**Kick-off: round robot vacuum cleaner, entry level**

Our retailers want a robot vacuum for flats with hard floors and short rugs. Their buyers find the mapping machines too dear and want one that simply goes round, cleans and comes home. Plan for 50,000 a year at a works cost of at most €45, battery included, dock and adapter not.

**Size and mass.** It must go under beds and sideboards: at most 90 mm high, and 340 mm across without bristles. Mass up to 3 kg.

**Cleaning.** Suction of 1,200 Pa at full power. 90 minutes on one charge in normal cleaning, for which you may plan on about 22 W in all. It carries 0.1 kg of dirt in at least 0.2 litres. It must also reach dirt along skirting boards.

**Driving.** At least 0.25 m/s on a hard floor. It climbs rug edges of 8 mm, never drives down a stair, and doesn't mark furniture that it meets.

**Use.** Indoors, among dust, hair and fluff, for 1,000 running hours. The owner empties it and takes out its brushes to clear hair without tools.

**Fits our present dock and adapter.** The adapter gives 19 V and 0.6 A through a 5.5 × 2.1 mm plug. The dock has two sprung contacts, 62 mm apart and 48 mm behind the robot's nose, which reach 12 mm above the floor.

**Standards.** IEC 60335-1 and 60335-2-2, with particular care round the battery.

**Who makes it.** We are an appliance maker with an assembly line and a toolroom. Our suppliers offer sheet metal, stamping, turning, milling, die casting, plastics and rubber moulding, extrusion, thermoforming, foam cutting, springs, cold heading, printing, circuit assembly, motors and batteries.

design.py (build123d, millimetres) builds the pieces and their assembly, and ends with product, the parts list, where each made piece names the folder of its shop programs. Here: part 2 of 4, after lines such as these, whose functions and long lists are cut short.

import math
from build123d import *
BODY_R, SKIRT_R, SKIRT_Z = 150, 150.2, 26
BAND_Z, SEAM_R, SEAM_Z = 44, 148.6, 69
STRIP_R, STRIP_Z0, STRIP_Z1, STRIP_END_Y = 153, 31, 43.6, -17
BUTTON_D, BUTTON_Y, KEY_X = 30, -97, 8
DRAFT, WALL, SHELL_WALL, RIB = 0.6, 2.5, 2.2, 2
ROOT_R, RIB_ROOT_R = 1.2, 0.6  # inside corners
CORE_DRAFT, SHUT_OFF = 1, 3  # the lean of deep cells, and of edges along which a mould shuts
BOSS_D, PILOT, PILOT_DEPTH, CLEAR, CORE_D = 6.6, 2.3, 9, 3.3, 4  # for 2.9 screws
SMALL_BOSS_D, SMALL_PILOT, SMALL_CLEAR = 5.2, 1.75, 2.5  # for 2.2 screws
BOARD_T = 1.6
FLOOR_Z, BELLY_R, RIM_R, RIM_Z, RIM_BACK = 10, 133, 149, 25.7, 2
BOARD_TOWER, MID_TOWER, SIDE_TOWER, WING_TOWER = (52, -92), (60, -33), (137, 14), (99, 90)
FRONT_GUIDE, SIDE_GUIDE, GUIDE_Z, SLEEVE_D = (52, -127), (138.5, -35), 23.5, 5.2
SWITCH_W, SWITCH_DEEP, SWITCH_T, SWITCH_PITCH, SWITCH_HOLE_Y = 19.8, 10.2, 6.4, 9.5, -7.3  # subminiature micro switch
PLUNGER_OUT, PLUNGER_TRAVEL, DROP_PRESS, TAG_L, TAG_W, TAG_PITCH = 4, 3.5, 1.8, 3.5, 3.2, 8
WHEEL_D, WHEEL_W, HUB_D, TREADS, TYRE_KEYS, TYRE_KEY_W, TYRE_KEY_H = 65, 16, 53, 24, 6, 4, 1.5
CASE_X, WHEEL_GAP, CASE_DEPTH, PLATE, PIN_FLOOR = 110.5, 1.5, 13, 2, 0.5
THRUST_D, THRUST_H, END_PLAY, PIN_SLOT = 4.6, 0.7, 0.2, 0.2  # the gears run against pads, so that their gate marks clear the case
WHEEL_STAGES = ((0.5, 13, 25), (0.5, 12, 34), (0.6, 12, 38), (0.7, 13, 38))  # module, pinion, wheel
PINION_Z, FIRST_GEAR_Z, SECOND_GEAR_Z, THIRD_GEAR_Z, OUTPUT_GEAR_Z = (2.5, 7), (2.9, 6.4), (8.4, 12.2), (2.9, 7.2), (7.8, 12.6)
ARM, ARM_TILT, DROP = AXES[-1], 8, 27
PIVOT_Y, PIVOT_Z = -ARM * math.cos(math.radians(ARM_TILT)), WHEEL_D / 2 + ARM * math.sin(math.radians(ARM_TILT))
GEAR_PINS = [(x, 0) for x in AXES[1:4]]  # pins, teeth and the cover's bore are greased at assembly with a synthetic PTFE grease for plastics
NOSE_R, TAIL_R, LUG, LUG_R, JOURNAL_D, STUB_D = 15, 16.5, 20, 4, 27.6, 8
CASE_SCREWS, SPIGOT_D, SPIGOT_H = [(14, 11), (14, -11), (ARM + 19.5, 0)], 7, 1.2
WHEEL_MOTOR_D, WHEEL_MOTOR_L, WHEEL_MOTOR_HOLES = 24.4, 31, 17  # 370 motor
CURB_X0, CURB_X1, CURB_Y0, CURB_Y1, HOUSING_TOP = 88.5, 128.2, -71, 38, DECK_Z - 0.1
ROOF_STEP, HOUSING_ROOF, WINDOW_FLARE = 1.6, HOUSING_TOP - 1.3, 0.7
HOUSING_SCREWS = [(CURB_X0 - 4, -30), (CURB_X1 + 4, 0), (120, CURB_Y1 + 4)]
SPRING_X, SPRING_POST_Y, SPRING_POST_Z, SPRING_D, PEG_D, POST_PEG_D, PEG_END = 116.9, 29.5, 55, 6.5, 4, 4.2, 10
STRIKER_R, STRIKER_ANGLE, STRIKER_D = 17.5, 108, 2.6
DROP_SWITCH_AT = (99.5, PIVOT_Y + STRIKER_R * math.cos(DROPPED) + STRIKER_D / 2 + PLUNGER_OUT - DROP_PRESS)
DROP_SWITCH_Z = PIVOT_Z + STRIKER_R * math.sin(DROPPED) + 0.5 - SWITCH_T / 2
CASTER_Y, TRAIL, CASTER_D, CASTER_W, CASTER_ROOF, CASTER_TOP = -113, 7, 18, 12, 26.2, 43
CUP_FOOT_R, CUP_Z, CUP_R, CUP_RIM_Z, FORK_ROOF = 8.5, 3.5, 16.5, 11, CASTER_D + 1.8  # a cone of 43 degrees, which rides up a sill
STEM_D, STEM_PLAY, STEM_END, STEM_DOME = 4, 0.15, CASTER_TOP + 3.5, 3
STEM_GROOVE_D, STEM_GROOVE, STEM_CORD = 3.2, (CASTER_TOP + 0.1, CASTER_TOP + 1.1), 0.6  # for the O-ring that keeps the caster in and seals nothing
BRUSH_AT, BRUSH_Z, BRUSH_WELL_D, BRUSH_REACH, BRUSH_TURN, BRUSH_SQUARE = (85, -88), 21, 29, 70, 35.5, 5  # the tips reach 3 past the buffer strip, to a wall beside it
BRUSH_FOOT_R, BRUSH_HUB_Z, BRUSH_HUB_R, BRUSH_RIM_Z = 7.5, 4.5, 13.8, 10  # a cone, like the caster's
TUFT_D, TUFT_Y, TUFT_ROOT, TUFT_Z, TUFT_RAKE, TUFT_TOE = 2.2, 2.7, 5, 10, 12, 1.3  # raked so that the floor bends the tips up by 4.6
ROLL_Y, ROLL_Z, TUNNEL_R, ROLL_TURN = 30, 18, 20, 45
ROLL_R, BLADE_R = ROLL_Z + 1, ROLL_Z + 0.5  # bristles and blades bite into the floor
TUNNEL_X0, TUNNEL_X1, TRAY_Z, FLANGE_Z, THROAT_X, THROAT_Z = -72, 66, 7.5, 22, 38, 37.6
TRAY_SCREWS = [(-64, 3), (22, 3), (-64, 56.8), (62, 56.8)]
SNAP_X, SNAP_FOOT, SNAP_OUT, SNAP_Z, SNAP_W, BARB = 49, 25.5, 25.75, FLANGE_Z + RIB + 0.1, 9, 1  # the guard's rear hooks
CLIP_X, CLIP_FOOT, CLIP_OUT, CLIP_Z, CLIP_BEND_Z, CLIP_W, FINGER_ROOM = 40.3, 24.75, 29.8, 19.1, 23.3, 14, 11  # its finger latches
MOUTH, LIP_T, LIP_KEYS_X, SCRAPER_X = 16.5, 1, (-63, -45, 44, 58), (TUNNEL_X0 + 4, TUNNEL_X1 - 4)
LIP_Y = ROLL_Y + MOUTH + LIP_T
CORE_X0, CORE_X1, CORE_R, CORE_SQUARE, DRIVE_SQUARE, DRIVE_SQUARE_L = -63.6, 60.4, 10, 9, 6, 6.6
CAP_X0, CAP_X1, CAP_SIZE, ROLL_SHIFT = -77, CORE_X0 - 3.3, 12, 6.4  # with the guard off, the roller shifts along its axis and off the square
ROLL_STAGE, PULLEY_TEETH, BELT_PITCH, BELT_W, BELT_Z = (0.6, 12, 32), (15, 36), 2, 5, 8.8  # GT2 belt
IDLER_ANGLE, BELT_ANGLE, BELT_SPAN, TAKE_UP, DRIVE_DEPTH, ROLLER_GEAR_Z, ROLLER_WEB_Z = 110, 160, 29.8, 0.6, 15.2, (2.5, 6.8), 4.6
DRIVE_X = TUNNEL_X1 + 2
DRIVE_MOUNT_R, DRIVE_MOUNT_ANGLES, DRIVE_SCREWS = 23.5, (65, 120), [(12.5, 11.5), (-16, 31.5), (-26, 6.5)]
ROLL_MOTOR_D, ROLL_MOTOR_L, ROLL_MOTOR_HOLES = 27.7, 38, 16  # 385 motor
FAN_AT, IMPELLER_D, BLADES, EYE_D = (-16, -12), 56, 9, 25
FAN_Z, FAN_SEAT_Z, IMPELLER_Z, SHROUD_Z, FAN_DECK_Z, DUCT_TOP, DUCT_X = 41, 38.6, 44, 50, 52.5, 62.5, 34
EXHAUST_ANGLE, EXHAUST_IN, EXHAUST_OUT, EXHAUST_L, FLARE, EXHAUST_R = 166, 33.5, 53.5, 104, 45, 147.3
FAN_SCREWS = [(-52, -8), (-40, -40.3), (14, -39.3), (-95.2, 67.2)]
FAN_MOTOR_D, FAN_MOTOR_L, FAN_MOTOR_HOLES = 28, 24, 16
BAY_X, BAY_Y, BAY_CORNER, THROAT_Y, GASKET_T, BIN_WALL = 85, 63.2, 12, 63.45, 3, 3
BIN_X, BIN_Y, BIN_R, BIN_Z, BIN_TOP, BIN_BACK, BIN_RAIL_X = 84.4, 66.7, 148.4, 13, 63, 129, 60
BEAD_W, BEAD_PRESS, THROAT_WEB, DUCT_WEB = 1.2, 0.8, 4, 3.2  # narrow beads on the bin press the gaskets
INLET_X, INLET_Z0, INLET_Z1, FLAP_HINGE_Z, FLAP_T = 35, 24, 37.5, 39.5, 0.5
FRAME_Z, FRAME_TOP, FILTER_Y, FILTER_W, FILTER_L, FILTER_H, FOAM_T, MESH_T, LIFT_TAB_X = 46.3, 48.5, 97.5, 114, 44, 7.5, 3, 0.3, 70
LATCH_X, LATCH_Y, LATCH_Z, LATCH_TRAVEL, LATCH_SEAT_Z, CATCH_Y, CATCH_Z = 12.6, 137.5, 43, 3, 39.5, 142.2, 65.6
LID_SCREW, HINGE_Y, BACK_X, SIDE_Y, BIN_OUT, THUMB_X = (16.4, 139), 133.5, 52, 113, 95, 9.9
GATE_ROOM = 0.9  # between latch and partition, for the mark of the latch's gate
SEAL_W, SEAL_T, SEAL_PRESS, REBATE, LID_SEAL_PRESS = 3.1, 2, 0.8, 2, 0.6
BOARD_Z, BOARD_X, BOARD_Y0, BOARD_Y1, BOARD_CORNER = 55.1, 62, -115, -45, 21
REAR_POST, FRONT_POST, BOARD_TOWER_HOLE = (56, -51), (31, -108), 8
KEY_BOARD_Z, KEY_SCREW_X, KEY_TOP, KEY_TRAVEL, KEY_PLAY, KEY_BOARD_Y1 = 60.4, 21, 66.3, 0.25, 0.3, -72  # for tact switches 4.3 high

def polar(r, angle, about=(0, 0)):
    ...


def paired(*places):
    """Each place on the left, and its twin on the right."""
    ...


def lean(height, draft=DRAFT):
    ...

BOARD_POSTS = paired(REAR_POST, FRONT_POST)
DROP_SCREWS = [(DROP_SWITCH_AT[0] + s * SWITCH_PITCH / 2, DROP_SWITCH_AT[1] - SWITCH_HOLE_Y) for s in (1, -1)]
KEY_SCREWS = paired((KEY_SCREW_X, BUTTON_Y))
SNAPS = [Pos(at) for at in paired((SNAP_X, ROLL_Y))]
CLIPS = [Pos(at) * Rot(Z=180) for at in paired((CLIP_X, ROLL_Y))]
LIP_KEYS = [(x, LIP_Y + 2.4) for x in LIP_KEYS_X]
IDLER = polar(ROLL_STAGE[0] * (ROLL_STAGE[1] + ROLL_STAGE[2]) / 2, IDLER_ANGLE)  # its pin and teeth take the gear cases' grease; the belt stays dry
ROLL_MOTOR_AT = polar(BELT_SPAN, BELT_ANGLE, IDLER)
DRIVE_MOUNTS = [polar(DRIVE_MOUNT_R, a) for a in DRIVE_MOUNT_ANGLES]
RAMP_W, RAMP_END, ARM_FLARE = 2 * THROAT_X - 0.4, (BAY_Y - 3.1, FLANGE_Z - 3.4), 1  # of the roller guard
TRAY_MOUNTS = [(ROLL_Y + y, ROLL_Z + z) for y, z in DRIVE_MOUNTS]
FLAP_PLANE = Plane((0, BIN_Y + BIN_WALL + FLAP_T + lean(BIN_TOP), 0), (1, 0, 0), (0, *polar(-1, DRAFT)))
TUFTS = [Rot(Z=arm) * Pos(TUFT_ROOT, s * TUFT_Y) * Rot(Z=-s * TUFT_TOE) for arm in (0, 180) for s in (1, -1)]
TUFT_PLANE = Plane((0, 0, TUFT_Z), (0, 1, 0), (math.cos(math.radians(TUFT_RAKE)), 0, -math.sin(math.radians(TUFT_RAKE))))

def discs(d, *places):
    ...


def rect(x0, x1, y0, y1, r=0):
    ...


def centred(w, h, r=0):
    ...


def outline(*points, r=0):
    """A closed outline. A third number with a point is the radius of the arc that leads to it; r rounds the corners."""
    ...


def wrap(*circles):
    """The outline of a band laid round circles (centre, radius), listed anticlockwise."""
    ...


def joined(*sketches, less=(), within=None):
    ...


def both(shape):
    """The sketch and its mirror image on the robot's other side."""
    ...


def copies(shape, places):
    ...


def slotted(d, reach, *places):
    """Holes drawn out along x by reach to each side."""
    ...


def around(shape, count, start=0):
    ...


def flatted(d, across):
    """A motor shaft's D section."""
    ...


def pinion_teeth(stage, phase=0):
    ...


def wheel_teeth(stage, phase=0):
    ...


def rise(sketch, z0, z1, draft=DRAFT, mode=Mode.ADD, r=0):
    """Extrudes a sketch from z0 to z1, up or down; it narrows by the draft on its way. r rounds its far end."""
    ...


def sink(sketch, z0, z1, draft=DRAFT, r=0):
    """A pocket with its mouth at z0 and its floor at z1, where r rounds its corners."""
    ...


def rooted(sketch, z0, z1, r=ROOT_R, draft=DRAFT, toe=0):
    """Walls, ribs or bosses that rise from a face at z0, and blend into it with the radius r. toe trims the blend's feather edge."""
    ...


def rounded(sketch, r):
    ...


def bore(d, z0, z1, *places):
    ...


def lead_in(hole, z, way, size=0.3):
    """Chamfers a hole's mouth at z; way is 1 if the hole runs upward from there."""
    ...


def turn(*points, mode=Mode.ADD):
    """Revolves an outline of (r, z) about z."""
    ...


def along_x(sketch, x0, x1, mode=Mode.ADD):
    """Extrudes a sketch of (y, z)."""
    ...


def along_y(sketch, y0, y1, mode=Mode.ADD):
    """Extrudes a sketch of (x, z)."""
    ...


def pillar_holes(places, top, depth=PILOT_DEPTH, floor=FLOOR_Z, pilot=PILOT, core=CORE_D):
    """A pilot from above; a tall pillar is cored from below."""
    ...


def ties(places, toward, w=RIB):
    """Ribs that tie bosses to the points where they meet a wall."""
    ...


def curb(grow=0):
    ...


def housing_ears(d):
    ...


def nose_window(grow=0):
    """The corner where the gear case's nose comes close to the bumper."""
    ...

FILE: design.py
def make_buffer_strip():
    seat = lambda z: SKIRT_R + (BODY_R - SKIRT_R) * (z - SKIRT_Z) / (BAND_Z - SKIRT_Z) + 0.03
    with BuildPart() as strip:
        turn((seat(STRIP_Z0), STRIP_Z0), (STRIP_R - 0.6, STRIP_Z0), (STRIP_R, STRIP_Z0 + 0.6, -0.6), (STRIP_R - 0.2, STRIP_Z1 - 0.5), (STRIP_R - 0.7, STRIP_Z1, -0.5), (seat(STRIP_Z1), STRIP_Z1))
        sink(rect(-170, 170, STRIP_END_Y, 170), STRIP_Z0 - 1, STRIP_Z1 + 1, 0)
    return strip.part


def make_bumper_sleeve():
    neck = SKIRT_Z - GUIDE_Z + 0.2
    with BuildPart() as sleeve:
        turn((CLEAR / 2 - 0.1, 0), (4.8, 0), (4.8, 1.3), (SLEEVE_D / 2, 1.3), (SLEEVE_D / 2, 1 + neck), (SLEEVE_D / 2 - 0.2, 1.3 + neck), (CLEAR / 2 - 0.1, 1.3 + neck))
    return sleeve.part


# ---- Wheel modules: x runs along the arm from the motor, z outward from the gear case's back

def case_outline(grow=0):
    return wrap(((0, 0), NOSE_R + grow), ((ARM, 0), TAIL_R + grow))


def tail_ear():
    return wrap(((ARM + 14, 0), 4.5), (CASE_SCREWS[2], SPIGOT_D / 2 + 0.05))


def bearing_boss(at):
    """The seat of a 688 bearing behind a gear case's plate. Eight crush ribs take up the moulding's scatter."""
    rise(discs(20, at), 0, -5)
    sink(discs(16.4, at), -5, 0)
    rise(Pos(at) * around(discs(2, (15.91 / 2 + 1, 0)), 8), 0, -4.2, 0)
    sink(discs(16.3, at), -4.3, -2.9, 8.5)
    bore(13, 0, PLATE, at)


def make_gear_case():
    wheel, journal = (ARM, 0), CURB_X0 + 2.3 - CASE_X
    with BuildPart() as case:
        rise(joined(case_outline(), tail_ear()), 0, CASE_DEPTH)
        sink(case_outline(-PLATE), CASE_DEPTH, PLATE, r=PLATE / 2)
        rooted(discs(SMALL_BOSS_D, *CASE_SCREWS[:2]), PLATE, CASE_DEPTH, RIB_ROOT_R)
        rise(discs(THRUST_D, *GEAR_PINS), PLATE, PLATE + THRUST_H, 0)
        # Lugs for spring and stop, and the switch's striker, on both edges so that the case suits both sides
        rise(joined(wrap(((0, -LUG), LUG_R), ((0, LUG), LUG_R)), less=[discs(2 * NOSE_R - 2)]), 0, PLATE + 1, 0)
        rise(discs(PEG_D, (0, LUG), (0, -LUG)), PLATE, PEG_END)
        striker = wrap(((NOSE_R - 1.5, 0), 1.1), ((STRIKER_R, 0), STRIKER_D / 2))
        rise(copies(striker, [Rot(Z=s * STRIKER_ANGLE) for s in (1, -1)]), 0, DROP_SWITCH_AT[0] - 2.5 - CASE_X)
        # Sleeve round the motor: its end is the inner journal
        with BuildPart():
            rooted(discs(2 * NOSE_R - 0.4), 0, journal, PLATE / 2)
            rise(case_outline(), 0, journal, mode=Mode.INTERSECT)
        rise(discs(JOURNAL_D), journal, journal - 3)
        sink(discs(WHEEL_MOTOR_D + 0.2 + 2 * lean(3 - journal)), journal - 3, 0, r=RIB_ROOT_R)
        rise(joined(discs(29, wheel), less=[discs(25.8, wheel)]), 0, -3, 0)
        bearing_boss(wheel)
        bore(6.4, 0, PLATE)
        bore(CLEAR, 0, PLATE, (0, WHEEL_MOTOR_HOLES / 2), (0, -WHEEL_MOTOR_HOLES / 2))
        bore(1.98, PIN_FLOOR, PLATE + THRUST_H, *GEAR_PINS)
        bore(SPIGOT_D + 0.3, CASE_DEPTH, CASE_DEPTH - SPIGOT_H, *CASE_SCREWS)
        sink(discs(SMALL_PILOT, *CASE_SCREWS), CASE_DEPTH - SPIGOT_H, 2.8)
    return case.part


def make_gear_cover():
    pad = SECOND_GEAR_Z[1] + END_PLAY - CASE_DEPTH
    # The third pin, which bears most, has a round seat; the other two lie in slots along the line of centres
    seats = [(slotted(2.05, PIN_SLOT, GEAR_PINS[0]), 0), (slotted(2.05, PIN_SLOT, GEAR_PINS[1]), pad), (discs(2.05, GEAR_PINS[2]), 0)]
    with BuildPart() as cover:
        rise(joined(case_outline(), tail_ear()), 0, PLATE, 0)
        rise(joined(case_outline(-PLATE - 0.15), less=[case_outline(-PLATE - 1.15), rect(8, ARM + 20, -20, 20)]), 0, -1.5, 0)
        rise(discs(STUB_D + 4), PLATE, PLATE + 0.4, 0)
        rise(discs(STUB_D), PLATE, PLATE + 3.6)
        # A tube inside keeps the pinion on its shaft
        keeper = PINION_Z[1] + 0.9 - CASE_DEPTH
        rise(discs(6.6), 0, keeper)
        sink(discs(STUB_D - 4), keeper, PLATE + 1.8)
        bore(7.2, 0, PLATE, (ARM, 0))
        lead_in(discs(7.2, (ARM, 0)), 0, 1)
        rise(discs(THRUST_D, GEAR_PINS[1]), 0, pad, 0)
        for seat, mouth in seats:
            sink(seat, mouth, PLATE - PIN_FLOOR, 0)
            lead_in(seat, mouth, 1, 0.2)
        rise(discs(SPIGOT_D, *CASE_SCREWS), 0, -SPIGOT_H, 0)
        bore(4.6, PLATE, 0.1, *CASE_SCREWS)
        bore(SMALL_CLEAR, -SPIGOT_H, PLATE, *CASE_SCREWS)
    return cover.part


def make_motor_pinion():
    with BuildPart() as pinion:
        rise(pinion_teeth(WHEEL_STAGES[0]), *PINION_Z, 0)
        sink(flatted(1.96, 1.66), *PINION_Z, 0)
        lead_in(flatted(1.96, 1.66), PINION_Z[0], 1)
    return pinion.part


def web_r(k):
    """The inside of the rim of stage k's wheel."""
    module, _, count = WHEEL_STAGES[k]
    return module * (count - 3.1) / 2 - 1.5


def compound_gear(k, z0, z1):
    """The wheel of stage k from z0 to z1, with the pinion of the next stage on its longer side. Its hub ends flush with its back."""
    low, high = PLATE + THRUST_H + END_PLAY, CASE_DEPTH - END_PLAY
    with BuildPart() as gear:
        rise(wheel_teeth(WHEEL_STAGES[k]), z0, z1, 0)
        back, way = (z0, 1) if z0 < 5 else (z1, -1)
        bore(2 * web_r(k), back, back + way * 1.6)
        rise(discs(THRUST_D), z0, z1, 0)
        rise(pinion_teeth(WHEEL_STAGES[k + 1]), *((z1, high) if z0 < 5 else (low, z0)), 0)
        bore(2.2, low, high)
    return gear.part


def make_first_gear():
    return compound_gear(0, *FIRST_GEAR_Z)


def make_second_gear():
    return compound_gear(1, *SECOND_GEAR_Z)


def make_third_gear():
    return compound_gear(2, *THIRD_GEAR_Z)


def axle_flats(play=0):
    return joined(discs(7.8 + play), within=centred(6.2 + play, 10))


def make_output_gear():
    with BuildPart() as gear:
        rise(wheel_teeth(WHEEL_STAGES[3]), *OUTPUT_GEAR_Z, 0)
        sink(discs(21), OUTPUT_GEAR_Z[1], 10.2, 0)
        rise(discs(10.2), OUTPUT_GEAR_Z[0], 0)
        rise(discs(7), 10, CASE_DEPTH + PLATE - 0.2, 0)
        rise(discs(8.04), 0, -5, 0)
        rise(axle_flats(), -5, -11.6)
        chamfer(gear.edges().group_by(Axis.Z)[0], 0.3)
        sink(discs(4), CASE_DEPTH + PLATE, 1.5)
        sink(discs(PILOT), -11.6, 0)
    return gear.part


def tyre_keys(row):
    """Two staggered rows, each over half the width; their inner ends lock the tyre sideways, both ways."""
    return around(rect(HUB_D / 2 - 1, HUB_D / 2 + TYRE_KEY_H, -TYRE_KEY_W / 2, TYRE_KEY_W / 2), TYRE_KEYS, row * 180 / TYRE_KEYS)


def make_wheel_hub():
    near, far = -WHEEL_GAP, -WHEEL_GAP - WHEEL_W
    with BuildPart() as hub:
        for row, face in enumerate((far, near)):
            rise(joined(discs(HUB_D), tyre_keys(row)), (near + far) / 2, face)
        # Six cells between the spokes, and a well inside the labyrinth's ring
        ring = joined(discs(HUB_D - 2 * WALL), less=[discs(24.5)])
        sink(ring, near, -5, CORE_DRAFT)
        cell = joined(offset(ring, -lean(5 + near, CORE_DRAFT), mode=Mode.PRIVATE), less=[around(rect(0, HUB_D, -0.7, 0.7), TYRE_KEYS)])
        sink(rounded(cell, ROOT_R + 0.3), -5, far + WALL, CORE_DRAFT, ROOT_R)
        sink(discs(21.7), near, far + WALL, r=ROOT_R)
        rooted(discs(12), far + WALL, -5.6)
        rise(discs(10.4), -5.6, -5, 0)
        sink(axle_flats(0.1), -5, -12.2)  # deeper than the axle, for the mark of its gate
        lead_in(axle_flats(0.1), -5, -1)
        sink(discs(6.6), far, -14.2)
        bore(CLEAR, far, -11)
    return hub.part


def make_tyre():
    notch = rect(WHEEL_D / 2 - 1.8, WHEEL_D / 2 + 1, -1.7, 1.7)
    with BuildPart() as tyre:
        rise(joined(discs(WHEEL_D), less=[discs(HUB_D - 1)]), -WHEEL_W / 2, WHEEL_W / 2, 0)
        chamfer(tyre.edges().filter_by(GeomType.CIRCLE).sort_by(SortBy.RADIUS)[-2:], 0.8)
        sink(tyre_keys(0), -WHEEL_W / 2, 0, 0)
        sink(tyre_keys(1), WHEEL_W / 2, 0, 0)
        sink(around(notch, TREADS), WHEEL_W / 2, 1, 0)
        sink(around(notch, TREADS, 180 / TREADS), -WHEEL_W / 2, -1, 0)
    return tyre.part


def housing_side(grow=0):
    y0, y1, top, r = CURB_Y0 - grow, CURB_Y1 + grow, HOUSING_TOP + 0.8 * grow, 11 + grow
    return outline((y0 - 1, PIVOT_Z - 1), (y1 + 0.3, PIVOT_Z - 1), (y1 - 0.5, top - r), (y1 - 0.8 - r, top, -r - 0.2), (y0 - 1, top))


def switch_notch():
    return rect(CURB_X0 - 1, CURB_X0 + 3.2, DROP_SWITCH_AT[1] - 1, DROP_SWITCH_AT[1] + SWITCH_DEEP + TAG_L + 2.5)


def roof_corner():
    return outline((119.7, CURB_Y0 - 1), (CURB_X1 + 1, CURB_Y0 - 1), (CURB_X1 + 1, -59.6))


def spring_slot():
    return rect(SPRING_X - SPRING_D / 2 - 0.4, SPRING_X + SPRING_D / 2 + 0.4, PIVOT_Y - 3, SPRING_POST_Y + 4.2, 1)


def saddles(side=1, mode=Mode.SUBTRACT):
    """The seats of the arm's two journals, half in the chassis and half in the housing."""
    along_x(discs(JOURNAL_D + 0.4, (PIVOT_Y, PIVOT_Z)), side * (CURB_X0 - 1), side * (CURB_X0 + 3), mode)
    along_x(discs(STUB_D + 0.4, (PIVOT_Y, PIVOT_Z)), side * (CURB_X1 - 3), side * (CURB_X1 + 1), mode)


def make_left_wheel_housing():
    roof = HOUSING_ROOF
    with BuildPart() as housing:
        rise(curb(), PIVOT_Z, HOUSING_TOP + 1)
        along_x(housing_side(), CURB_X0 - 1, CURB_X1 + 1, Mode.INTERSECT)
        rise(housing_ears(BOSS_D + 0.6), PIVOT_Z, PIVOT_Z + SHELL_WALL, 0)
        with BuildPart(mode=Mode.SUBTRACT):
            rise(curb(-RIB), PIVOT_Z, HOUSING_TOP)
            along_x(housing_side(-ROOF_STEP), CURB_X0 - 1, CURB_X1 + 1, Mode.INTERSECT)
        # The rib that the arm rests on, and the drop switch's bosses
        rise(rect(121, CURB_X1 - 1, 1.4, 3.6), roof + 0.5, WHEEL_D / 2 + TAIL_R - 0.05)
        rise(discs(SMALL_BOSS_D, *DROP_SCREWS), roof + 0.5, DROP_SWITCH_Z + SWITCH_T)
        # A cheek at the end of the arm's peg keeps the spring's hook on, and two pilots enter the wheel well
        rise(rect(CASE_X + PEG_END + 0.4, CASE_X + PEG_END + 2.2, PIVOT_Y - 1, PIVOT_Y + 15), roof + 0.5, PIVOT_Z + NOSE_R + 1)
        for wall, way in ((CURB_X0 + RIB, 1), (CURB_X1 - RIB, -1)):
            rise(Pos(wall + way * 0.5, 21.5) * centred(2.6, 3.6), roof + 0.5, PIVOT_Z)
            rise(Pos(wall + way * 0.8, 21.5) * centred(1.4, 3), PIVOT_Z, PIVOT_Z - 2, 4)
        sink(nose_window(WINDOW_FLARE), PIVOT_Z - 1, roof - 2, SHUT_OFF)
        sink(roof_corner(), HOUSING_TOP + 1, roof - 2, SHUT_OFF)
        saddles()
        sink(switch_notch(), HOUSING_TOP + 1, DROP_SWITCH_Z - 0.3, SHUT_OFF)
        # The deck shuts this window, 2 above the tyre's crown, and the slot through which the spring is hooked in last
        sink(spring_slot(), HOUSING_TOP + 1, SPRING_POST_Z)
        sink(rect(CASE_X - WHEEL_GAP - WHEEL_W - 1, CASE_X, -11, 11, 1), roof - 1, HOUSING_TOP + 1, 0)
        bore(SMALL_PILOT, DROP_SWITCH_Z, HOUSING_TOP + 1, *DROP_SCREWS)
        bore(CLEAR, PIVOT_Z, PIVOT_Z + 3, *HOUSING_SCREWS)
    return housing.part


def make_right_wheel_housing():
    with BuildPart() as housing:
        mirror(make_left_wheel_housing(), Plane.YZ)
    return housing.part


# ---- Caster and side brushes

def caster_pocket(grow=0):
    return rect(-CASTER_W / 2 - 0.4 - grow, CASTER_W / 2 + 0.4 + grow, TRAIL - 9.8 - grow, TRAIL + 9.8 + grow, 2 + grow)


def axle_hole():
    return discs(2.94, (TRAIL, CASTER_D / 2))


def make_caster_cup():
    """A fork behind a half cone. Beside the fork two fingers find room to pull the caster out."""
    foot, rim, boss = (CUP_FOOT_R, CUP_Z), (CUP_R, CUP_RIM_Z), FORK_ROOF - 1.4
    with BuildPart() as cup:
        turn((0, CUP_Z), foot, rim, (CUP_R, CUP_RIM_Z + 1.5), (CUP_R - 1.2, CUP_RIM_Z + 1.5), (CUP_FOOT_R - 0.7, CUP_Z + 1.8), (0, CUP_Z + 1.8))
        sink(rect(-CUP_R - 1, CUP_R + 1, 1, CUP_R + 1), CUP_RIM_Z + 2, CUP_Z - 1)
        with BuildPart():
            rise(caster_pocket(RIB + 0.1), CUP_Z, FORK_ROOF + RIB)
            turn((0, CUP_Z), foot, rim, (CUP_R - 0.2, CASTER_ROOF), (0, CASTER_ROOF), mode=Mode.INTERSECT)
        sink(caster_pocket(), CUP_Z, FORK_ROOF)
        rise(discs(STEM_D + 4.4), FORK_ROOF + 1, CASTER_ROOF - 0.6)
        rise(discs(STEM_D + 3), FORK_ROOF + 1, boss, 0)
        bore(STEM_D - 0.08, FORK_ROOF, CASTER_ROOF)
        along_x(axle_hole(), -CUP_R, CUP_R, Mode.SUBTRACT)
    return cup.part


def make_caster_roller():
    r, w = CASTER_D / 2, CASTER_W / 2
    with BuildPart() as roller:
        turn((1.6, -w), (r - 1.2, -w), (r - 1.2, w, -15.6), (1.6, w))
        for side in (1, -1):
            sink(joined(discs(2 * r - 5.4), less=[discs(6.6)]), side * w, side * 1.1)
    return roller.part


def stem_profile():
    r = STEM_D / 2
    dome = STEM_DOME - math.sqrt(STEM_DOME**2 - r**2)
    return [(0, FORK_ROOF), (r - 0.3, FORK_ROOF), (r, FORK_ROOF + 0.3), (r, STEM_END - dome), (0, STEM_END, -STEM_DOME)]


def make_caster_stem():
    with BuildPart() as stem:
        turn(*stem_profile())
        sink(joined(discs(STEM_D + 1), less=[discs(STEM_GROOVE_D)]), *STEM_GROOVE, 0)
    return stem.part


def make_brush_hub(drilled=True):
    # Two pairs of tufts, so that the brush can stand wholly under the body
    socket, top = centred(BRUSH_SQUARE + 0.2, BRUSH_SQUARE + 0.2), BRUSH_RIM_Z + 2.6
    with BuildPart() as hub:
        turn((0, BRUSH_HUB_Z), (BRUSH_FOOT_R, BRUSH_HUB_Z), (BRUSH_HUB_R, BRUSH_RIM_Z), (BRUSH_HUB_R, top), (0, top))
        with BuildPart(mode=Mode.SUBTRACT):
            turn((0, top), (BRUSH_HUB_R - 1.6, top), (BRUSH_HUB_R - 1.7, BRUSH_RIM_Z + 0.8), (BRUSH_FOOT_R - 0.6, BRUSH_HUB_Z + 1.8), (0, BRUSH_HUB_Z + 1.8))
            sink(copies(centred(2 * BRUSH_HUB_R + 2, TUFT_D + 1.7), [Pos(0, s * TUFT_Y) for s in (1, -1)]), BRUSH_HUB_Z, top + 1)
        rise(discs(10.4), BRUSH_HUB_Z + 1, 16)
        sink(socket, 16, 9)
        lead_in(socket, 16, -1, 0.5)
        bore(6, BRUSH_HUB_Z, 7)
        bore(2.8, BRUSH_HUB_Z, 10)
        for place in TUFTS if drilled else ():
            extrude(place * (TUFT_PLANE * discs(TUFT_D + 0.1)), BRUSH_HUB_R, mode=Mode.SUBTRACT)
    return hub.part


def make_brush_tuft():
    held, length = BRUSH_HUB_R - TUFT_ROOT + 1, BRUSH_REACH - TUFT_ROOT
    with BuildPart() as tuft:
        extrude(TUFT_PLANE * discs(TUFT_D), held)
        for plane in (TUFT_PLANE.offset(held), Plane((0.6 * length, 0, 3.8), (0, 1, 0), (1, 0, 0)), Plane((length, 0, TUFT_D / 2), (0, 1, 0), (1, 0, 0))):
            with BuildSketch(plane):
                Circle(TUFT_D / 2)
        loft()
    return tuft.part


# ---- Roller unit

def arch(r, foot, y=ROLL_Y, z=ROLL_Z):
    """A tunnel's section as (y, z), with drafted legs."""
    spread = r + lean(z - foot) * 1.5
    return outline((y - spread, foot), (y + spread, foot), (y + r, z), (y, z + r, -r), (y - r, z, -r))


def throat(grow=0):
    return rect(-THROAT_X - grow, THROAT_X + grow, ROLL_Y + 2, BAY_Y + 5)


def cap_pocket(grow=0):
    return rect(CAP_X0 - ROLL_SHIFT - 0.3 - grow, TUNNEL_X0 + 1, ROLL_Y - CAP_SIZE / 2 - 0.3 - grow, ROLL_Y + CAP_SIZE / 2 + 0.3 + grow)


def tunnel(grow=0):
    return rect(TUNNEL_X0 - grow, TUNNEL_X1 + grow, ROLL_Y - 22, ROLL_Y + 22)


def tray_skirt():
    y = TUNNEL_R + SHELL_WALL + 0.3
    return rounded(joined(rect(TUNNEL_X0 - 2.4, DRIVE_X + 2, ROLL_Y - y, ROLL_Y + y), cap_pocket(SHELL_WALL), rect(-THROAT_X - 2.4, THROAT_X + 2.4, ROLL_Y, BAY_Y - 3.1)), 1)

def make_roller_tray():
    top, r = FLANGE_Z + RIB, TUNNEL_R + SHELL_WALL
    with BuildPart() as tray:
        along_x(discs(2 * r, (ROLL_Y, ROLL_Z)), TUNNEL_X0 - 3, DRIVE_X)
        for y, z in TRAY_MOUNTS:
            along_x(arch(BOSS_D / 2, z - 6, y, z), DRIVE_X - 11, DRIVE_X)
        rise(rect(TUNNEL_X0 - SHELL_WALL, DRIVE_X + 1, 0, 60), FLANGE_Z + 1, 50, mode=Mode.INTERSECT)
        rise(throat(SHELL_WALL), FLANGE_Z + 1, THROAT_Z + SHELL_WALL)
        rise(cap_pocket(RIB), FLANGE_Z + 1, ROLL_Z + CAP_SIZE / 2 + SHELL_WALL)
        flange = joined(rect(TUNNEL_X0 - 4, DRIVE_X, ROLL_Y - 24.5, ROLL_Y + 27), cap_pocket(3.2), throat(2.4), discs(7.4, *TRAY_SCREWS),
                        copies(rect(-SNAP_W / 2 - 3, SNAP_W / 2 + 3, 20, SNAP_OUT + 3, 1.5), SNAPS), less=[copies(rect(-CLIP_W / 2 - 1, CLIP_W / 2 + 1, r + 0.5, CLIP_OUT), CLIPS)])
        rise(flange, FLANGE_Z, top, 0)
        with BuildPart():
            rooted(tray_skirt(), FLANGE_Z, TRAY_Z, RIB_ROOT_R)
            rise(joined(flange, within=rect(-BODY_R, BODY_R, 0, BAY_Y - 2.9)), FLANGE_Z, TRAY_Z, 0, Mode.INTERSECT)
        with BuildPart(mode=Mode.SUBTRACT) as hood:
            along_x(arch(TUNNEL_R, TRAY_Z), TUNNEL_X0 - 1, TUNNEL_X1 + 1)
            rise(tunnel(0.2), TRAY_Z, 45, mode=Mode.INTERSECT)
            ends = hood.faces().sort_by(Axis.X)
            fillet([edge for end in (ends[0], ends[-1]) for edge in end.edges().sort_by(Axis.Z)[1:]], ROOT_R)
        sink(throat(0.2), TRAY_Z, THROAT_Z, r=ROOT_R)
        sink(rounded(cap_pocket(), 0.8), TRAY_Z, ROLL_Z + CAP_SIZE / 2 + 0.1, r=0.5)
        sink(joined(rect(DRIVE_X, 90, -10, 80), rect(-50, 50, THROAT_Y, 80)), TRAY_Z, 50, 0)
        along_x(joined(arch(10.2, TRAY_Z), arch(3.7, ROLL_Z, ROLL_Y + IDLER[0], ROLL_Z + IDLER[1])), TUNNEL_X1 - 1, DRIVE_X, Mode.SUBTRACT)
        along_x(discs(PILOT, *TRAY_MOUNTS), DRIVE_X - PILOT_DEPTH, DRIVE_X, Mode.SUBTRACT)
        sink(copies(rect(-SNAP_W / 2 - 0.3, SNAP_W / 2 + 0.3, SNAP_OUT - BARB - 1.9, SNAP_OUT + 0.1), SNAPS), FLANGE_Z, top, 0)
        bore(CLEAR, FLANGE_Z, top, *TRAY_SCREWS)
    return tray.part


def hook_section():
    """A rear hook, as (distance from the roller's axis, z): first its underside, from the foot to the barb's tip."""
    under, tip = TRAY_Z - RIB, SNAP_OUT + BARB
    return ([(SNAP_FOOT, under), (SNAP_OUT, SNAP_Z), (tip, SNAP_Z)],
            [(tip, SNAP_Z + 0.8), (SNAP_OUT - 0.3, SNAP_Z + 3.6), (SNAP_OUT - 1.35, SNAP_Z + 3.6), (SNAP_FOOT - 1.8, under)])


def clip_section():
    """A finger latch, likewise: a U whose free leg carries the barb, and ends flush with the belly."""
    under, tip, near, far = TRAY_Z - RIB, CLIP_OUT + BARB, CLIP_FOOT - 0.2, CLIP_OUT - 1.5
    return ([(CLIP_FOOT, under), (near, CLIP_BEND_Z), ((near + far) / 2, CLIP_BEND_Z + (far - near) / 2 - 0.1, (far - near) / 2), (far, CLIP_BEND_Z, (far - near) / 2),
             (far + 0.2, FLOOR_Z), (CLIP_OUT - 0.1, FLOOR_Z), (CLIP_OUT, CLIP_Z), (tip, CLIP_Z)],
            [(tip, CLIP_Z + 0.8), (CLIP_OUT - 0.2, CLIP_BEND_Z), ((near + far) / 2, CLIP_BEND_Z + 3.1, -3.2), (near - 1.3, CLIP_BEND_Z, -3.2), (CLIP_FOOT - 1.75, under)])


def tapered(section, w):
    """An arm or ramp of the guard, from its section (y, z). It is w wide at the guard's underside, and its flanks lean, since the mould shuts along them."""
    with BuildPart() as arm:
        along_x(section, -w / 2, w / 2)
        rise(centred(w, 2 * BODY_R), TRAY_Z - RIB, SNAP_Z + 5, SHUT_OFF, Mode.INTERSECT)
    return arm.part


def make_roller_guard():
    under, lip, cap = TRAY_Z - RIB, LIP_Y, ROLL_Z - CAP_SIZE / 2
    plate = rect(CAP_X0 - ROLL_SHIFT - 2.5, DRIVE_X - 0.2, ROLL_Y - CLIP_FOOT, ROLL_Y + SNAP_FOOT, 3)
    with BuildPart() as guard:
        rise(plate, under, TRAY_Z, 0)
        sink(joined(rect(TUNNEL_X0 + 2, TUNNEL_X1 - 2, ROLL_Y - MOUTH, lip, 2), rect(0.4 - THROAT_X, THROAT_X - 0.4, lip + 3, BAY_Y)), under, TRAY_Z, 0)
        # Ribs round the tray's skirt take every push along the floor
        gaps = [copies(rect(-w / 2 - 1.2, w / 2 + 1.2, 20, 30), places) for w, places in ((SNAP_W, SNAPS), (CLIP_W, CLIPS))]
        rise(joined(rect(TUNNEL_X0, TUNNEL_X1 - 2, ROLL_Y - 24.2, ROLL_Y + 24.2), less=[tray_skirt(), *gaps]), TRAY_Z, FLOOR_Z - 0.3, 3)
        # Ramp to the bin's sill, the pad that holds the bearing cap up, and the stop that keeps the roller on its square
        add(tapered(outline((lip, TRAY_Z), (lip + 3, TRAY_Z), RAMP_END, (RAMP_END[0], FLANGE_Z - 0.4)), RAMP_W))
        rise(rect(CAP_X0 + 2, CAP_X0 + 4, ROLL_Y - 5, ROLL_Y + 5), TRAY_Z, cap)
        stop = rect(CAP_X0 - 2.7, CAP_X0 - 0.1, ROLL_Y - 5, ROLL_Y + 5)
        rise(stop, TRAY_Z, cap + 3.5)
        rise(offset(stop, -0.1, mode=Mode.PRIVATE), cap + 3.5, cap + 5.5, 18)
        # Pinched at its latches, the guard swings down in front, and its rear hooks come free
        for section, w, places in ((hook_section(), SNAP_W, SNAPS), (clip_section(), CLIP_W, CLIPS)):
            with Locations(*places):
                add(tapered(outline(*section[0], *section[1]), w + ARM_FLARE))
        lip_keys(Mode.SUBTRACT)
    return guard.part


def lip_keys(mode=Mode.ADD):
    """Countersunk holes through the guard's rail, which the lip's melt fills like rivets."""
    rise(discs(2.8, *LIP_KEYS), TRAY_Z, TRAY_Z - RIB, 12, mode)


def scraper_section():
    """As (y, z): the blade reaches the floor, and its foot wraps the edge of the guard's rail."""
    under, front = TRAY_Z - RIB, LIP_Y - LIP_T
    return outline((front, TRAY_Z), (front, under - 0.5), (front - 3.6, 0.5), (front - 2.9, 0), (LIP_Y + 0.3, under - LIP_T), (LIP_Y + 3, under - LIP_T),
                   (LIP_Y + 3, under), (LIP_Y, under), (LIP_Y, TRAY_Z))


def make_scraper_lip():
    with BuildPart() as lip:
        along_x(scraper_section(), *SCRAPER_X)
        rise(discs(3.6, *LIP_KEYS), TRAY_Z - RIB - LIP_T, TRAY_Z - RIB, 0)
        lip_keys()
    return lip.part


def drive_outline(grow=0):
    bosses = [(p, 4.6 + grow) for p in DRIVE_SCREWS]
    return wrap(((0, 0), 12.4 + grow), bosses[0], (DRIVE_MOUNTS[0], 6 + grow), bosses[1], (ROLL_MOTOR_AT, 15 + grow), bosses[2])


def make_drive_case():
    with BuildPart() as case:
        rise(drive_outline(), 0, DRIVE_DEPTH)
        sink(drive_outline(-1.8), DRIVE_DEPTH, PLATE)
        rise(discs(SMALL_BOSS_D + 1, *DRIVE_SCREWS), PLATE, DRIVE_DEPTH)
        rise(discs(7, IDLER), 0, -PLATE)
        bearing_boss((0, 0))
        # The motor slides in slots, and is screwed tight with the belt taut
        sink(Pos(ROLL_MOTOR_AT) * Rot(Z=BELT_ANGLE) * joined(slotted(10.1, TAKE_UP), slotted(2.7, TAKE_UP, (0, ROLL_MOTOR_HOLES / 2), (0, -ROLL_MOTOR_HOLES / 2))), 0, PLATE, 0)
        bore(2.97, PIN_FLOOR - PLATE, PLATE, IDLER)
        bore(CLEAR, 0, PLATE, *DRIVE_MOUNTS)
        sink(discs(SMALL_PILOT, *DRIVE_SCREWS), DRIVE_DEPTH, PLATE)
    return case.part


def make_drive_cover():
    with BuildPart() as cover:
        rise(drive_outline(), 0, PLATE, 0)
        rise(joined(drive_outline(-1.95), less=[drive_outline(-3), discs(8.4, *DRIVE_SCREWS), discs(26, IDLER)]), 0, -1.5, 0)
        rise(discs(7, IDLER), 0, -THRUST_H, 0)
        bore(3.05, -THRUST_H, PLATE - PIN_FLOOR, IDLER)
        lead_in(discs(3.05, IDLER), -THRUST_H, 1, 0.2)
        bore(14, 0, 0.6, ROLL_MOTOR_AT)
        bore(SMALL_CLEAR, 0, PLATE, *DRIVE_SCREWS)
    return cover.part


def pulley_r(count):
    """Outside radius of a GT2 pulley."""
    return count * BELT_PITCH / math.tau - 0.25


def pulley_teeth(count):
    r = pulley_r(count)
    return joined(discs(2 * r), less=[around(wrap(((r - 0.2, 0), 0.55), ((r + 1, 0), 0.65)), count)])


def make_motor_pulley():
    top = BELT_Z + BELT_W + 0.2
    with BuildPart() as pulley:
        rise(pulley_teeth(PULLEY_TEETH[0]), BELT_Z - 1, top, 0)
        rise(discs(2 * pulley_r(PULLEY_TEETH[0]) + 2.6), top, top + 0.9, 0)
        sink(flatted(2.26, 1.96), BELT_Z - 1, top + 1, 0)
        lead_in(flatted(2.26, 1.96), BELT_Z - 1, 1)
    return pulley.part


def make_idler_pulley():
    r, flange, top = pulley_r(PULLEY_TEETH[1]), BELT_Z - 1.5, DRIVE_DEPTH - THRUST_H - END_PLAY
    with BuildPart() as pulley:
        rise(pulley_teeth(PULLEY_TEETH[1]), flange + 1, top, 0)
        rise(discs(2 * r + 2), flange, BELT_Z - 0.3, 0)
        sink(discs(2 * r - 5), top, flange + 2, r=PLATE / 2)
        rooted(discs(7), flange + 2, top, PLATE / 2)
        rise(pinion_teeth(ROLL_STAGE, IDLER_ANGLE + 180), PLATE + 0.2, flange, 0)
        bore(3.2, PLATE, top)
        lead_in(discs(3.2), PLATE + 0.2, 1)
    return pulley.part


def make_roller_gear():
    with BuildPart() as gear:
        rise(wheel_teeth(ROLL_STAGE, IDLER_ANGLE + 180), *ROLLER_GEAR_Z, 0)
        rise(discs(10.2), ROLLER_GEAR_Z[0], 0, 0)
        rise(discs(8.04), 0, -5, 0)
        rise(Rot(Z=ROLL_TURN) * joined(centred(DRIVE_SQUARE, DRIVE_SQUARE), within=discs(7.9)), -5, -5 - DRIVE_SQUARE_L)
        chamfer(gear.edges().group_by(Axis.Z)[0], 0.3)
        sink(discs(12), ROLLER_GEAR_Z[1], ROLLER_WEB_Z, 0)
        sink(discs(4.4), ROLLER_WEB_Z, -3.5)
        bore(2.4, -3, -9.8)
    return gear.part


def make_belt():
    wheels = [(ROLL_MOTOR_AT, pulley_r(PULLEY_TEETH[0])), (IDLER, pulley_r(PULLEY_TEETH[1]))]
    with BuildPart() as belt:
        rise(joined(wrap(*((at, r + 0.75) for at, r in wheels)), less=[wrap(*((at, r + 0.02) for at, r in wheels))]), BELT_Z, BELT_Z + BELT_W, 0)
    return belt.part


def dovetail(play=0, out=CORE_R + 1):
    foot = CORE_R - 3.2 - play
    return [(out, 1.1 + play), (CORE_R - 1.2, 1.1 + play), (foot, 2.1 + play), (foot, -2.1 - play), (CORE_R - 1.2, -1.1 - play), (out, -1.1 - play)]


def core_section():
    return joined(discs(2 * CORE_R), less=[centred(CORE_SQUARE, CORE_SQUARE), around(outline(*dovetail(0.05)), 4)])


def make_roller_core():
    with BuildPart() as core:
        rise(core_section(), CORE_X0, CORE_X1, 0)
    return core.part


def blade_section():
    return outline((BLADE_R, 0.45), *dovetail(), (BLADE_R, -0.45))


def make_roller_blade():
    with BuildPart() as blade:
        rise(blade_section(), CORE_X0, CORE_X1, 0)
    return blade.part


def make_bristle_strip():
    count, length = 21, CORE_X1 - CORE_X0
    with BuildPart() as strip:
        rise(outline(*dovetail()), CORE_X0, CORE_X1, 0)
        for k in range(count):
            sweep = 3 - 6 * abs(2 * k / (count - 1) - 1)
            tip = math.sqrt(ROLL_R**2 - (abs(sweep) + 1.2) ** 2)
            z = CORE_X0 + length * (k + 0.5) / count
            rise(outline((CORE_R + 0.5, -0.9), (tip, sweep - 1.2), (tip, sweep + 1.2), (CORE_R + 0.5, 0.9)), z - 2, z + 2, 0)
    return strip.part


def end_cap():
    """A flange that shuts the dovetails, on a cored square plug that is cemented into the roller."""
    rise(discs(2 * CORE_R + 0.4), 0, RIB, 0)
    rise(centred(CORE_SQUARE - 0.2, CORE_SQUARE - 0.2, 1), 0, -10)
    sink(discs(5.2), -10, -5.8)


def make_drive_cap():
    socket = centred(DRIVE_SQUARE + 0.2, DRIVE_SQUARE + 0.2)
    with BuildPart() as cap:
        end_cap()
        sink(socket, RIB, RIB + 0.3 - DRIVE_SQUARE_L)
        sink(discs(3), RIB + 0.3 - DRIVE_SQUARE_L, RIB - 0.3 - DRIVE_SQUARE_L)  # for the mark of the square's gate
        lead_in(socket, RIB, -1, 0.4)
    return cap.part


def make_idle_cap():
    with BuildPart() as cap:
        end_cap()
        rise(discs(5.7), RIB, RIB + 1, 0)
        bore(2.97, RIB + 1, -2.5)
        lead_in(discs(2.97), RIB + 1, -1)
    return cap.part


def make_bearing_cap():
    depth = CAP_X1 - CAP_X0
    with BuildPart() as cap:
        rise(centred(CAP_SIZE, CAP_SIZE, 1.5), 0, depth)
        bore(6.93, 0, 3.5)
        sink(discs(7.6), 0, 0.3, 45)
        bore(5.6, 3.5, depth - 1.6)
    return cap.part


# ---- Fan

def exhaust(along, across):
    """A point along the exhaust channel, and across from the fan's axis."""
    return polar(across, EXHAUST_ANGLE - 90, polar(along, EXHAUST_ANGLE, FAN_AT))


def scroll(grow=0, over=0):
    """The scroll, which opens anticlockwise from its tongue into the exhaust channel; this flares out to the grille in the skirt."""
    tongue = polar(30.5 + grow, 108 + 2.2 * grow, FAN_AT)
    bend = exhaust(EXHAUST_L - grow * math.tan(math.radians(FLARE / 2)), EXHAUST_OUT + grow)
    return joined(outline(tongue, (*polar(33 + grow, 270, FAN_AT), -31.6 - grow), (*polar(40 + grow, 0, FAN_AT), -37 - grow), (*exhaust(0, EXHAUST_OUT + grow), -44 - grow),
                          bend, polar(60, EXHAUST_ANGLE - FLARE, bend), exhaust(EXHAUST_L + 60, EXHAUST_IN - grow), exhaust(19 + 1.15 * grow, EXHAUST_IN - grow)),
                  within=discs(2 * (EXHAUST_R + over)))


def under_skirt():
    """Cuts the exhaust's mouth to the lean of the shell's skirt."""
    turn((EXHAUST_R + 0.1, FAN_Z - 1), (EXHAUST_R - 0.7, FAN_DECK_Z + RIB + 1), (170, FAN_DECK_Z + RIB + 1), (170, FAN_Z - 1), mode=Mode.SUBTRACT)


def duct(grow=0, over=0):
    x, end = DUCT_X - 6, BAY_Y + 20
    return joined(wrap((FAN_AT, 17.5 + grow), ((x, 54), 6 + grow), ((x, end), 6 + grow), ((-x, end), 6 + grow)), within=rect(-60, 60, -60, BAY_Y + over))


def fan_plan():
    d = BOSS_D + 0.8
    return joined(scroll(RIB, 1), ties(FAN_SCREWS[:3], [FAN_AT] * 3, d),
                  wrap((FAN_SCREWS[3], d / 2), (exhaust(EXHAUST_L + 0.5, EXHAUST_OUT + 2), 0.8), (exhaust(EXHAUST_L - 15, EXHAUST_OUT + 1), 0.8)))


def make_fan_housing():
    screws = [polar(FAN_MOTOR_HOLES / 2, a, FAN_AT) for a in (0, 180)]
    with BuildPart() as housing:
        rise(fan_plan(), FAN_Z, FAN_DECK_Z)
        sink(rounded(scroll(0, 4), RIB), FAN_DECK_Z, FAN_Z + SHELL_WALL, r=SHELL_WALL / 2)
        under_skirt()
        rise(discs(FAN_MOTOR_D, FAN_AT), FAN_Z, FAN_SEAT_Z, 0)
        bore(23.4, FAN_Z + SHELL_WALL, FAN_SEAT_Z + RIB, FAN_AT)
        bore(8.05, FAN_SEAT_Z, FAN_Z, FAN_AT)
        bore(2.8, FAN_SEAT_Z, FAN_Z, *screws)
        sink(discs(CLEAR + 0.2, *FAN_SCREWS), FAN_DECK_Z, FAN_Z)
    return housing.part


def make_fan_deck():
    top = FAN_DECK_Z + RIB
    with BuildPart() as deck:
        plan = joined(fan_plan(), duct(RIB))
        rise(plan, FAN_DECK_Z, top, 0)
        rooted(duct(RIB, 2), top, DUCT_TOP, RIB / 2)
        rise(plan, FAN_DECK_Z, DUCT_TOP, 0, Mode.INTERSECT)
        sink(duct(0, 4), DUCT_TOP, top, r=RIB / 2)
        sink(rect(-50, 50, BAY_Y, BAY_Y + 5), FAN_DECK_Z, DUCT_TOP, 0)
        under_skirt()
        # A tongue enters the scroll: it seals the seam, and centres the eye on the impeller
        rise(joined(rounded(scroll(-0.1, 4), RIB), within=discs(2 * EXHAUST_R - 4), less=[scroll(-1.3, 2)]), FAN_DECK_Z, FAN_DECK_Z - 1, 0)
        bore(EYE_D + 4, FAN_DECK_Z, top, FAN_AT)
        bore(CLEAR, FAN_DECK_Z, top, *FAN_SCREWS)
    return deck.part


def make_duct_cover():
    with BuildPart() as cover:
        rise(duct(RIB), 0, RIB, 0)
        rise(joined(duct(-0.15, -3), less=[duct(-1.25, 2)]), 0, -1, 0)
    return cover.part


def make_impeller():
    r, height = IMPELLER_D / 2, SHROUD_Z - IMPELLER_Z
    with BuildSketch() as blade:
        SlotArc(RadiusArc(polar(14.7, 0), polar(r - 0.8, -47), 24.5, mode=Mode.PRIVATE), 1.4)
    with BuildPart() as impeller:
        rise(discs(IMPELLER_D + 2), 0, 1.3, 0)
        rise(around(blade.sketch, BLADES), 1.3, height, 1)
        turn((0, 1), (4.5, 1), (3.2, height), (0, height))
        fillet([edge for root in impeller.faces().filter_by(Plane.XY).group_by(Axis.Z)[1][0].inner_wires() for edge in root.edges()], RIB_ROOT_R)
        rise(discs(IMPELLER_D), 0, height, 0, Mode.INTERSECT)
        sink(flatted(3.04, 2.54), 0, height, 0)  # the flat drives it; adhesive keeps it on the shaft
        lead_in(discs(3.04), 0, 1)
    return impeller.part


def make_impeller_shroud():
    r = EYE_D / 2
    with BuildPart() as shroud:
        # The blades' inner ends centre its spigot for welding
        turn((r, -0.8), (r + 1.5, -0.8), (r + 1.5, 0), (IMPELLER_D / 2, 0), (IMPELLER_D / 2, 1.2), (r + 1.3, 1.2), (r + 1.25, 4.1), (r + 0.1, 4.1))
        fillet(shroud.edges().filter_by(GeomType.CIRCLE).group_by(Axis.Z)[-2].sort_by(SortBy.RADIUS)[0], RIB_ROOT_R)
    return shroud.part


def throat_ring(grow):
    """The throat's opening as (x, z), grown."""
    return rect(0.5 - THROAT_X - grow, THROAT_X - 0.5 + grow, FLANGE_Z + 0.5 - grow, THROAT_Z - 0.1 + grow, 1 + 0.75 * grow)


def duct_ring(grow):
    return rect(0.5 - DUCT_X - grow, DUCT_X - 0.5 + grow, FAN_DECK_Z + RIB - grow, DUCT_TOP - 0.2 + grow, 1 + 0.7 * grow)


def gasket(ring, web):
    with BuildPart() as seal:
        rise(joined(ring(web), less=[ring(0)]), 0, GASKET_T, 0)
    return seal.part


def make_throat_gasket():
    return gasket(throat_ring, THROAT_WEB)


def make_duct_gasket():
    return gasket(duct_ring, DUCT_WEB)


# ---- Bin

def bin_plan(grow=0):
    x, y, corner = BIN_X + grow, BIN_Y - grow, BAY_CORNER + 0.6 * grow
    return joined(outline((corner - x, y), (x - corner, y), (x, y + corner), (x, 170), (-x, 170), (-x, y + corner)), within=discs(2 * (BIN_R + grow)))


def chamber(grow=0):
    """The bin's inside, ahead of the partition. All of it lies under the lid's hinged part."""
    x, y, corner = BIN_X - BIN_WALL + grow, BIN_Y + BIN_WALL - grow, BAY_CORNER + 0.6 * (grow - BIN_WALL)
    half = [(x - corner, y), (x, y + corner), (x, SIDE_Y + 0.6 * grow), (BACK_X + 0.25 * grow, BIN_BACK + grow)]
    return outline(*half, *((-u, v) for u, v in reversed(half)))


def hollow(x0, x1, mouth, floor):
    """Cuts a room between the partition and the bin's curved back."""
    with BuildPart() as room:
        rise(joined(bin_plan(-WALL), within=rect(x0, x1, SIDE_Y - 5, 160)), mouth, floor)
        sink(chamber(BIN_WALL + lean(abs(floor - mouth))), floor, mouth)
        fillet(room.edges() - room.edges().filter_by_position(Axis.Z, mouth - 0.1, mouth + 0.1), RIB_ROOT_R)
    add(room.part, mode=Mode.SUBTRACT)


def bead(ring, web, gasket_y, z0, z1):
    """The part between z0 and z1 of the bead that presses a gasket."""
    middle = joined(ring((web + BEAD_W) / 2), less=[ring((web - BEAD_W) / 2)], within=rect(-BIN_X, BIN_X, z0, z1))
    along_y(middle, gasket_y + GASKET_T - BEAD_PRESS, BIN_Y + 0.7)


def under_bin(grow=0):
    """Cuts the bin's back to the slope of the belly; grow gives the same for its inside."""
    turn((BELLY_R + 2 - grow, BIN_Z - 1 + grow), (BIN_R + 2, SKIRT_Z + 1 + 2 * grow), (170, SKIRT_Z + 1 + 2 * grow), (170, BIN_Z - 1), mode=Mode.SUBTRACT)


def outlet_notch():
    return rect(1 - DUCT_X, DUCT_X - 1, BIN_Y - 1, BIN_Y + 5)


def thumb_notch():
    x = THUMB_X + 0.3 + lean(BIN_TOP + 1 - LATCH_Z + LATCH_TRAVEL, SHUT_OFF)
    return rect(-x, x, BIN_R - 6, BIN_R + 2)


def inlet():
    return rect(-INLET_X, INLET_X, INLET_Z0, INLET_Z1, 5)


def lid_seal_plan():
    """The left seal lies flush in a rebate of the rim, from the outlet round to the partition's middle. The right one is the same, turned over."""
    return joined(chamber(REBATE), less=[chamber(), rect(-BIN_X, DUCT_X - 1, 0, FILTER_Y), rect(-BIN_X, 0, 0, 160)])


def make_bin():
    floor, screws, (x, y) = BIN_Z + WALL, paired(LID_SCREW), LID_SCREW
    ledges = both(joined(rect(BIN_X - 6, BIN_X - 1.5, FILTER_Y - 0.8, FILTER_Y + 0.8), rect(49.2, 50.8, BIN_Y + 1.5, BIN_Y + 6.5), rect(39.2, 40.8, BIN_BACK - 3.5, BIN_BACK + 1)))
    with BuildPart() as bin_:
        rise(bin_plan(), BIN_TOP, BIN_Z)
        with BuildPart(mode=Mode.SUBTRACT) as inside:
            rise(rounded(chamber(), RIB), BIN_TOP, floor)
            under_bin(1.7)
            fillet(inside.edges().filter_by(lambda edge: edge.bounding_box().max.Z < FRAME_Z), ROOT_R)
        sink(chamber(REBATE), BIN_TOP, BIN_TOP - FOAM_T, 0)
        rise(ledges, floor, FRAME_Z)
        under_bin()
        # Behind the partition, the latch stands on a shelf; from below, fingers hook behind the back wall to draw the bin out
        for x0, x1 in ((-BIN_X, -LATCH_X - 1.6), (-LATCH_X, LATCH_X), (LATCH_X + 1.6, BIN_X)):
            hollow(x0, x1, BIN_TOP, LATCH_SEAT_Z)
        hollow(-BIN_X, BIN_X, BIN_Z, LATCH_SEAT_Z - RIB)
        sink(joined(rect(-BIN_X - 1, BIN_X + 1, SIDE_Y + 2 * BIN_WALL, 160), less=[chamber(BIN_WALL + 0.8)]), BIN_Z, SKIRT_Z, 0)
        rise(both(wrap(((LATCH_X + 1.7, y), 1.5), ((x, y), SMALL_BOSS_D / 2 + 0.2))), LATCH_SEAT_Z, BIN_TOP - 2)
        rise(discs(3.2 + 2 * lean(8), (0, LATCH_Y)), LATCH_SEAT_Z, LATCH_SEAT_Z + 8)
        bead(throat_ring, THROAT_WEB, THROAT_Y, BIN_Z, BIN_TOP)
        bead(duct_ring, DUCT_WEB, BAY_Y, BIN_Z, BIN_TOP)
        sink(outlet_notch(), BIN_TOP + 1, FAN_DECK_Z + RIB)
        sink(thumb_notch(), BIN_TOP + 1, LATCH_Z - LATCH_TRAVEL, SHUT_OFF)
        along_y(inlet(), BIN_Y - 1, BIN_Y + 5, Mode.SUBTRACT)
        bore(7.9, BIN_TOP, BIN_TOP - 2, *screws)
        pillar_holes(screws, BIN_TOP - 2, 8.5, LATCH_SEAT_Z - RIB, SMALL_PILOT, 2.8)
    return bin_.part


def hinge_groove():
    """Leaves a living hinge, 0.4 thick, just behind the partition."""
    z0, z1 = BIN_TOP - 0.1, BIN_TOP + RIB - 0.4
    return outline((HINGE_Y - 1.3, z0), (HINGE_Y + 1.3, z0), (HINGE_Y + 0.8, z1), (HINGE_Y - 0.8, z1))


def make_bin_lid():
    top, screws = BIN_TOP + RIB, paired(LID_SCREW)
    tongue = joined(chamber(LID_SEAL_PRESS), less=[chamber(LID_SEAL_PRESS - 1.4), rect(0.5 - DUCT_X, DUCT_X - 0.5, 0, FILTER_Y)])
    with BuildPart() as lid:
        rise(bin_plan(), BIN_TOP, top, 0)
        bead(duct_ring, DUCT_WEB, BAY_Y, BIN_TOP, top)
        # Its tongue wedges in between the seals, whose friction keeps it shut; a finger in the outlet lifts it
        rise(tongue, BIN_TOP, BIN_TOP - 2, 0)
        rise(tongue, BIN_TOP - 2, BIN_TOP - 2.8, 30)
        rise(both(rect(29.3, 30.7, FILTER_Y - 18, FILTER_Y + 14)), BIN_TOP, FRAME_TOP + MESH_T + FOAM_T + FILTER_H)
        rise(discs(7.6, *screws), BIN_TOP, BIN_TOP - 2, 0)
        along_x(hinge_groove(), -100, 100, Mode.SUBTRACT)
        sink(rect(-6.3, 6.3, CATCH_Y - 4.15, CATCH_Y + 0.3), BIN_TOP, top, 0)
        bore(4.8, top, BIN_TOP, *screws)
        bore(SMALL_CLEAR, BIN_TOP - 2, top, *screws)
    return lid.part


def make_lid_seal():
    with BuildPart() as seal:
        rise(lid_seal_plan(), 0, FOAM_T, 0)
    return seal.part


def make_bin_latch():
    x, front, back, top = LATCH_X - 0.4, BIN_BACK + BIN_WALL + GATE_ROOM, BIN_R - WALL - 1.1, BIN_TOP
    with BuildPart() as latch:
        rise(rect(-x, x, front, back), LATCH_Z, top)
        sink(rect(1.7 - x, x - 1.7, CATCH_Y + 0.05, BIN_R, ROOT_R), top, LATCH_Z + 2.4, r=RIB / 2)
        rise(rect(-THUMB_X, THUMB_X, back - 1, BIN_R + 1, 0.8), LATCH_Z, LATCH_Z + 2.4, 0)
        along_x(outline((CATCH_Y - 4.1, top), (CATCH_Y + 0.05, top), (CATCH_Y, CATCH_Z + 2.3), (CATCH_Y - 1, CATCH_Z + 2.3), (CATCH_Y - 4.1, CATCH_Z - 0.6)), -5.8, 5.8)
        sink(rect(1.8 - x, x - 1.8, front + 1.7, LATCH_Y + 2.9, ROOT_R), LATCH_Z, top - 2, r=RIB_ROOT_R)
    return latch.part


def filter_plan(grow=0):
    return rect(-FILTER_W / 2 - grow, FILTER_W / 2 + grow, FILTER_Y - FILTER_L / 2 - grow, FILTER_Y + FILTER_L / 2 + grow, 2 + grow)


def make_filter_frame():
    top, pane = FRAME_TOP, (FILTER_W - 4) / 3
    with BuildPart() as frame:
        rise(rounded(chamber(-0.35), RIB), FRAME_Z, top, 0)
        rooted(filter_plan(1.8), top, top + 10, RIB_ROOT_R)
        sink(filter_plan(0.1 + lean(10)), top + 10, top, r=RIB_ROOT_R)
        # Two tabs to lift it out by, with its filters, for emptying
        rooted(both(rect(LIFT_TAB_X - 1, LIFT_TAB_X + 1, FILTER_Y - 10, FILTER_Y + 10)), top, BIN_TOP - 1)
        sink(copies(centred(pane - 3, FILTER_L - 7, 2), [Pos(k * pane, FILTER_Y) for k in (-1, 0, 1)]), FRAME_Z, top, 0)
    return frame.part


def make_frame_seal():
    """Presses on the bin's wall, so that no dust gets round the frame."""
    over = SEAL_PRESS - lean(BIN_TOP - FRAME_TOP)
    with BuildPart() as seal:
        rise(joined(offset(rounded(chamber(), RIB), over, mode=Mode.PRIVATE), less=[chamber(over - SEAL_W)]), 0, SEAL_T, 0)
    return seal.part


def make_filter_mesh():
    with BuildPart() as mesh:
        rise(filter_plan(0.1 - RIB_ROOT_R), 0, MESH_T, 0)
    return mesh.part


def make_filter_foam():
    with BuildPart() as foam:
        rise(filter_plan(), 0, FOAM_T, 0)
    return foam.part


def make_pleated_filter():
    pleats, x = 27, FILTER_W / 2 - 1.5
    folds = [(-x + x * k / pleats, FILTER_H - 1.7 if k % 2 else 0.3) for k in range(2 * pleats + 1)]
    with BuildPart() as pack:
        along_y(outline(*folds, *((u, z + 1.4) for u, z in reversed(folds))), FILTER_Y - FILTER_L / 2 + 1, FILTER_Y + FILTER_L / 2 - 1)
        rise(joined(filter_plan(), less=[filter_plan(-1.8)]), 0, FILTER_H, 0)
        rise(both(rect(29, 31, FILTER_Y - FILTER_L / 2 + 1, FILTER_Y + FILTER_L / 2 - 1)), FILTER_H - 1.2, FILTER_H, 0)
    return pack.part


def flap_outline():
    return rect(-INLET_X - 3, INLET_X + 3, INLET_Z0 - 2.5, FLAP_HINGE_Z + 5, 2)


def make_inlet_flap():
    with BuildPart() as flap:
        extrude(FLAP_PLANE * flap_outline(), FLAP_T)
    return flap.part


# ---- Boards

def main_board_outline():
    x, c = BOARD_X, BOARD_CORNER
    return [(-x, BOARD_Y1), (-x, BOARD_Y0 + c), (c - x, BOARD_Y0), (x - c, BOARD_Y0), (x, BOARD_Y0 + c), (x, BOARD_Y1)]


def make_main_board():
    with BuildPart() as board:
        rise(outline(*main_board_outline()), 0, BOARD_T, 0)
        bore(3.2, 0, BOARD_T, *BOARD_POSTS)
        bore(BOARD_TOWER_HOLE, 0, BOARD_T, *paired(BOARD_TOWER))
    return board.part


def key_board_outline():
    x = KEY_SCREW_X + 5
    return [(-x, BUTTON_Y - 9), (x, BUTTON_Y - 9), (x, KEY_BOARD_Y1), (-x, KEY_BOARD_Y1)]


def make_button_board():
    with BuildPart() as board:
        rise(outline(*key_board_outline()), 0, BOARD_T, 0)
        bore(2.4, 0, BOARD_T, *KEY_SCREWS)
    return board.part
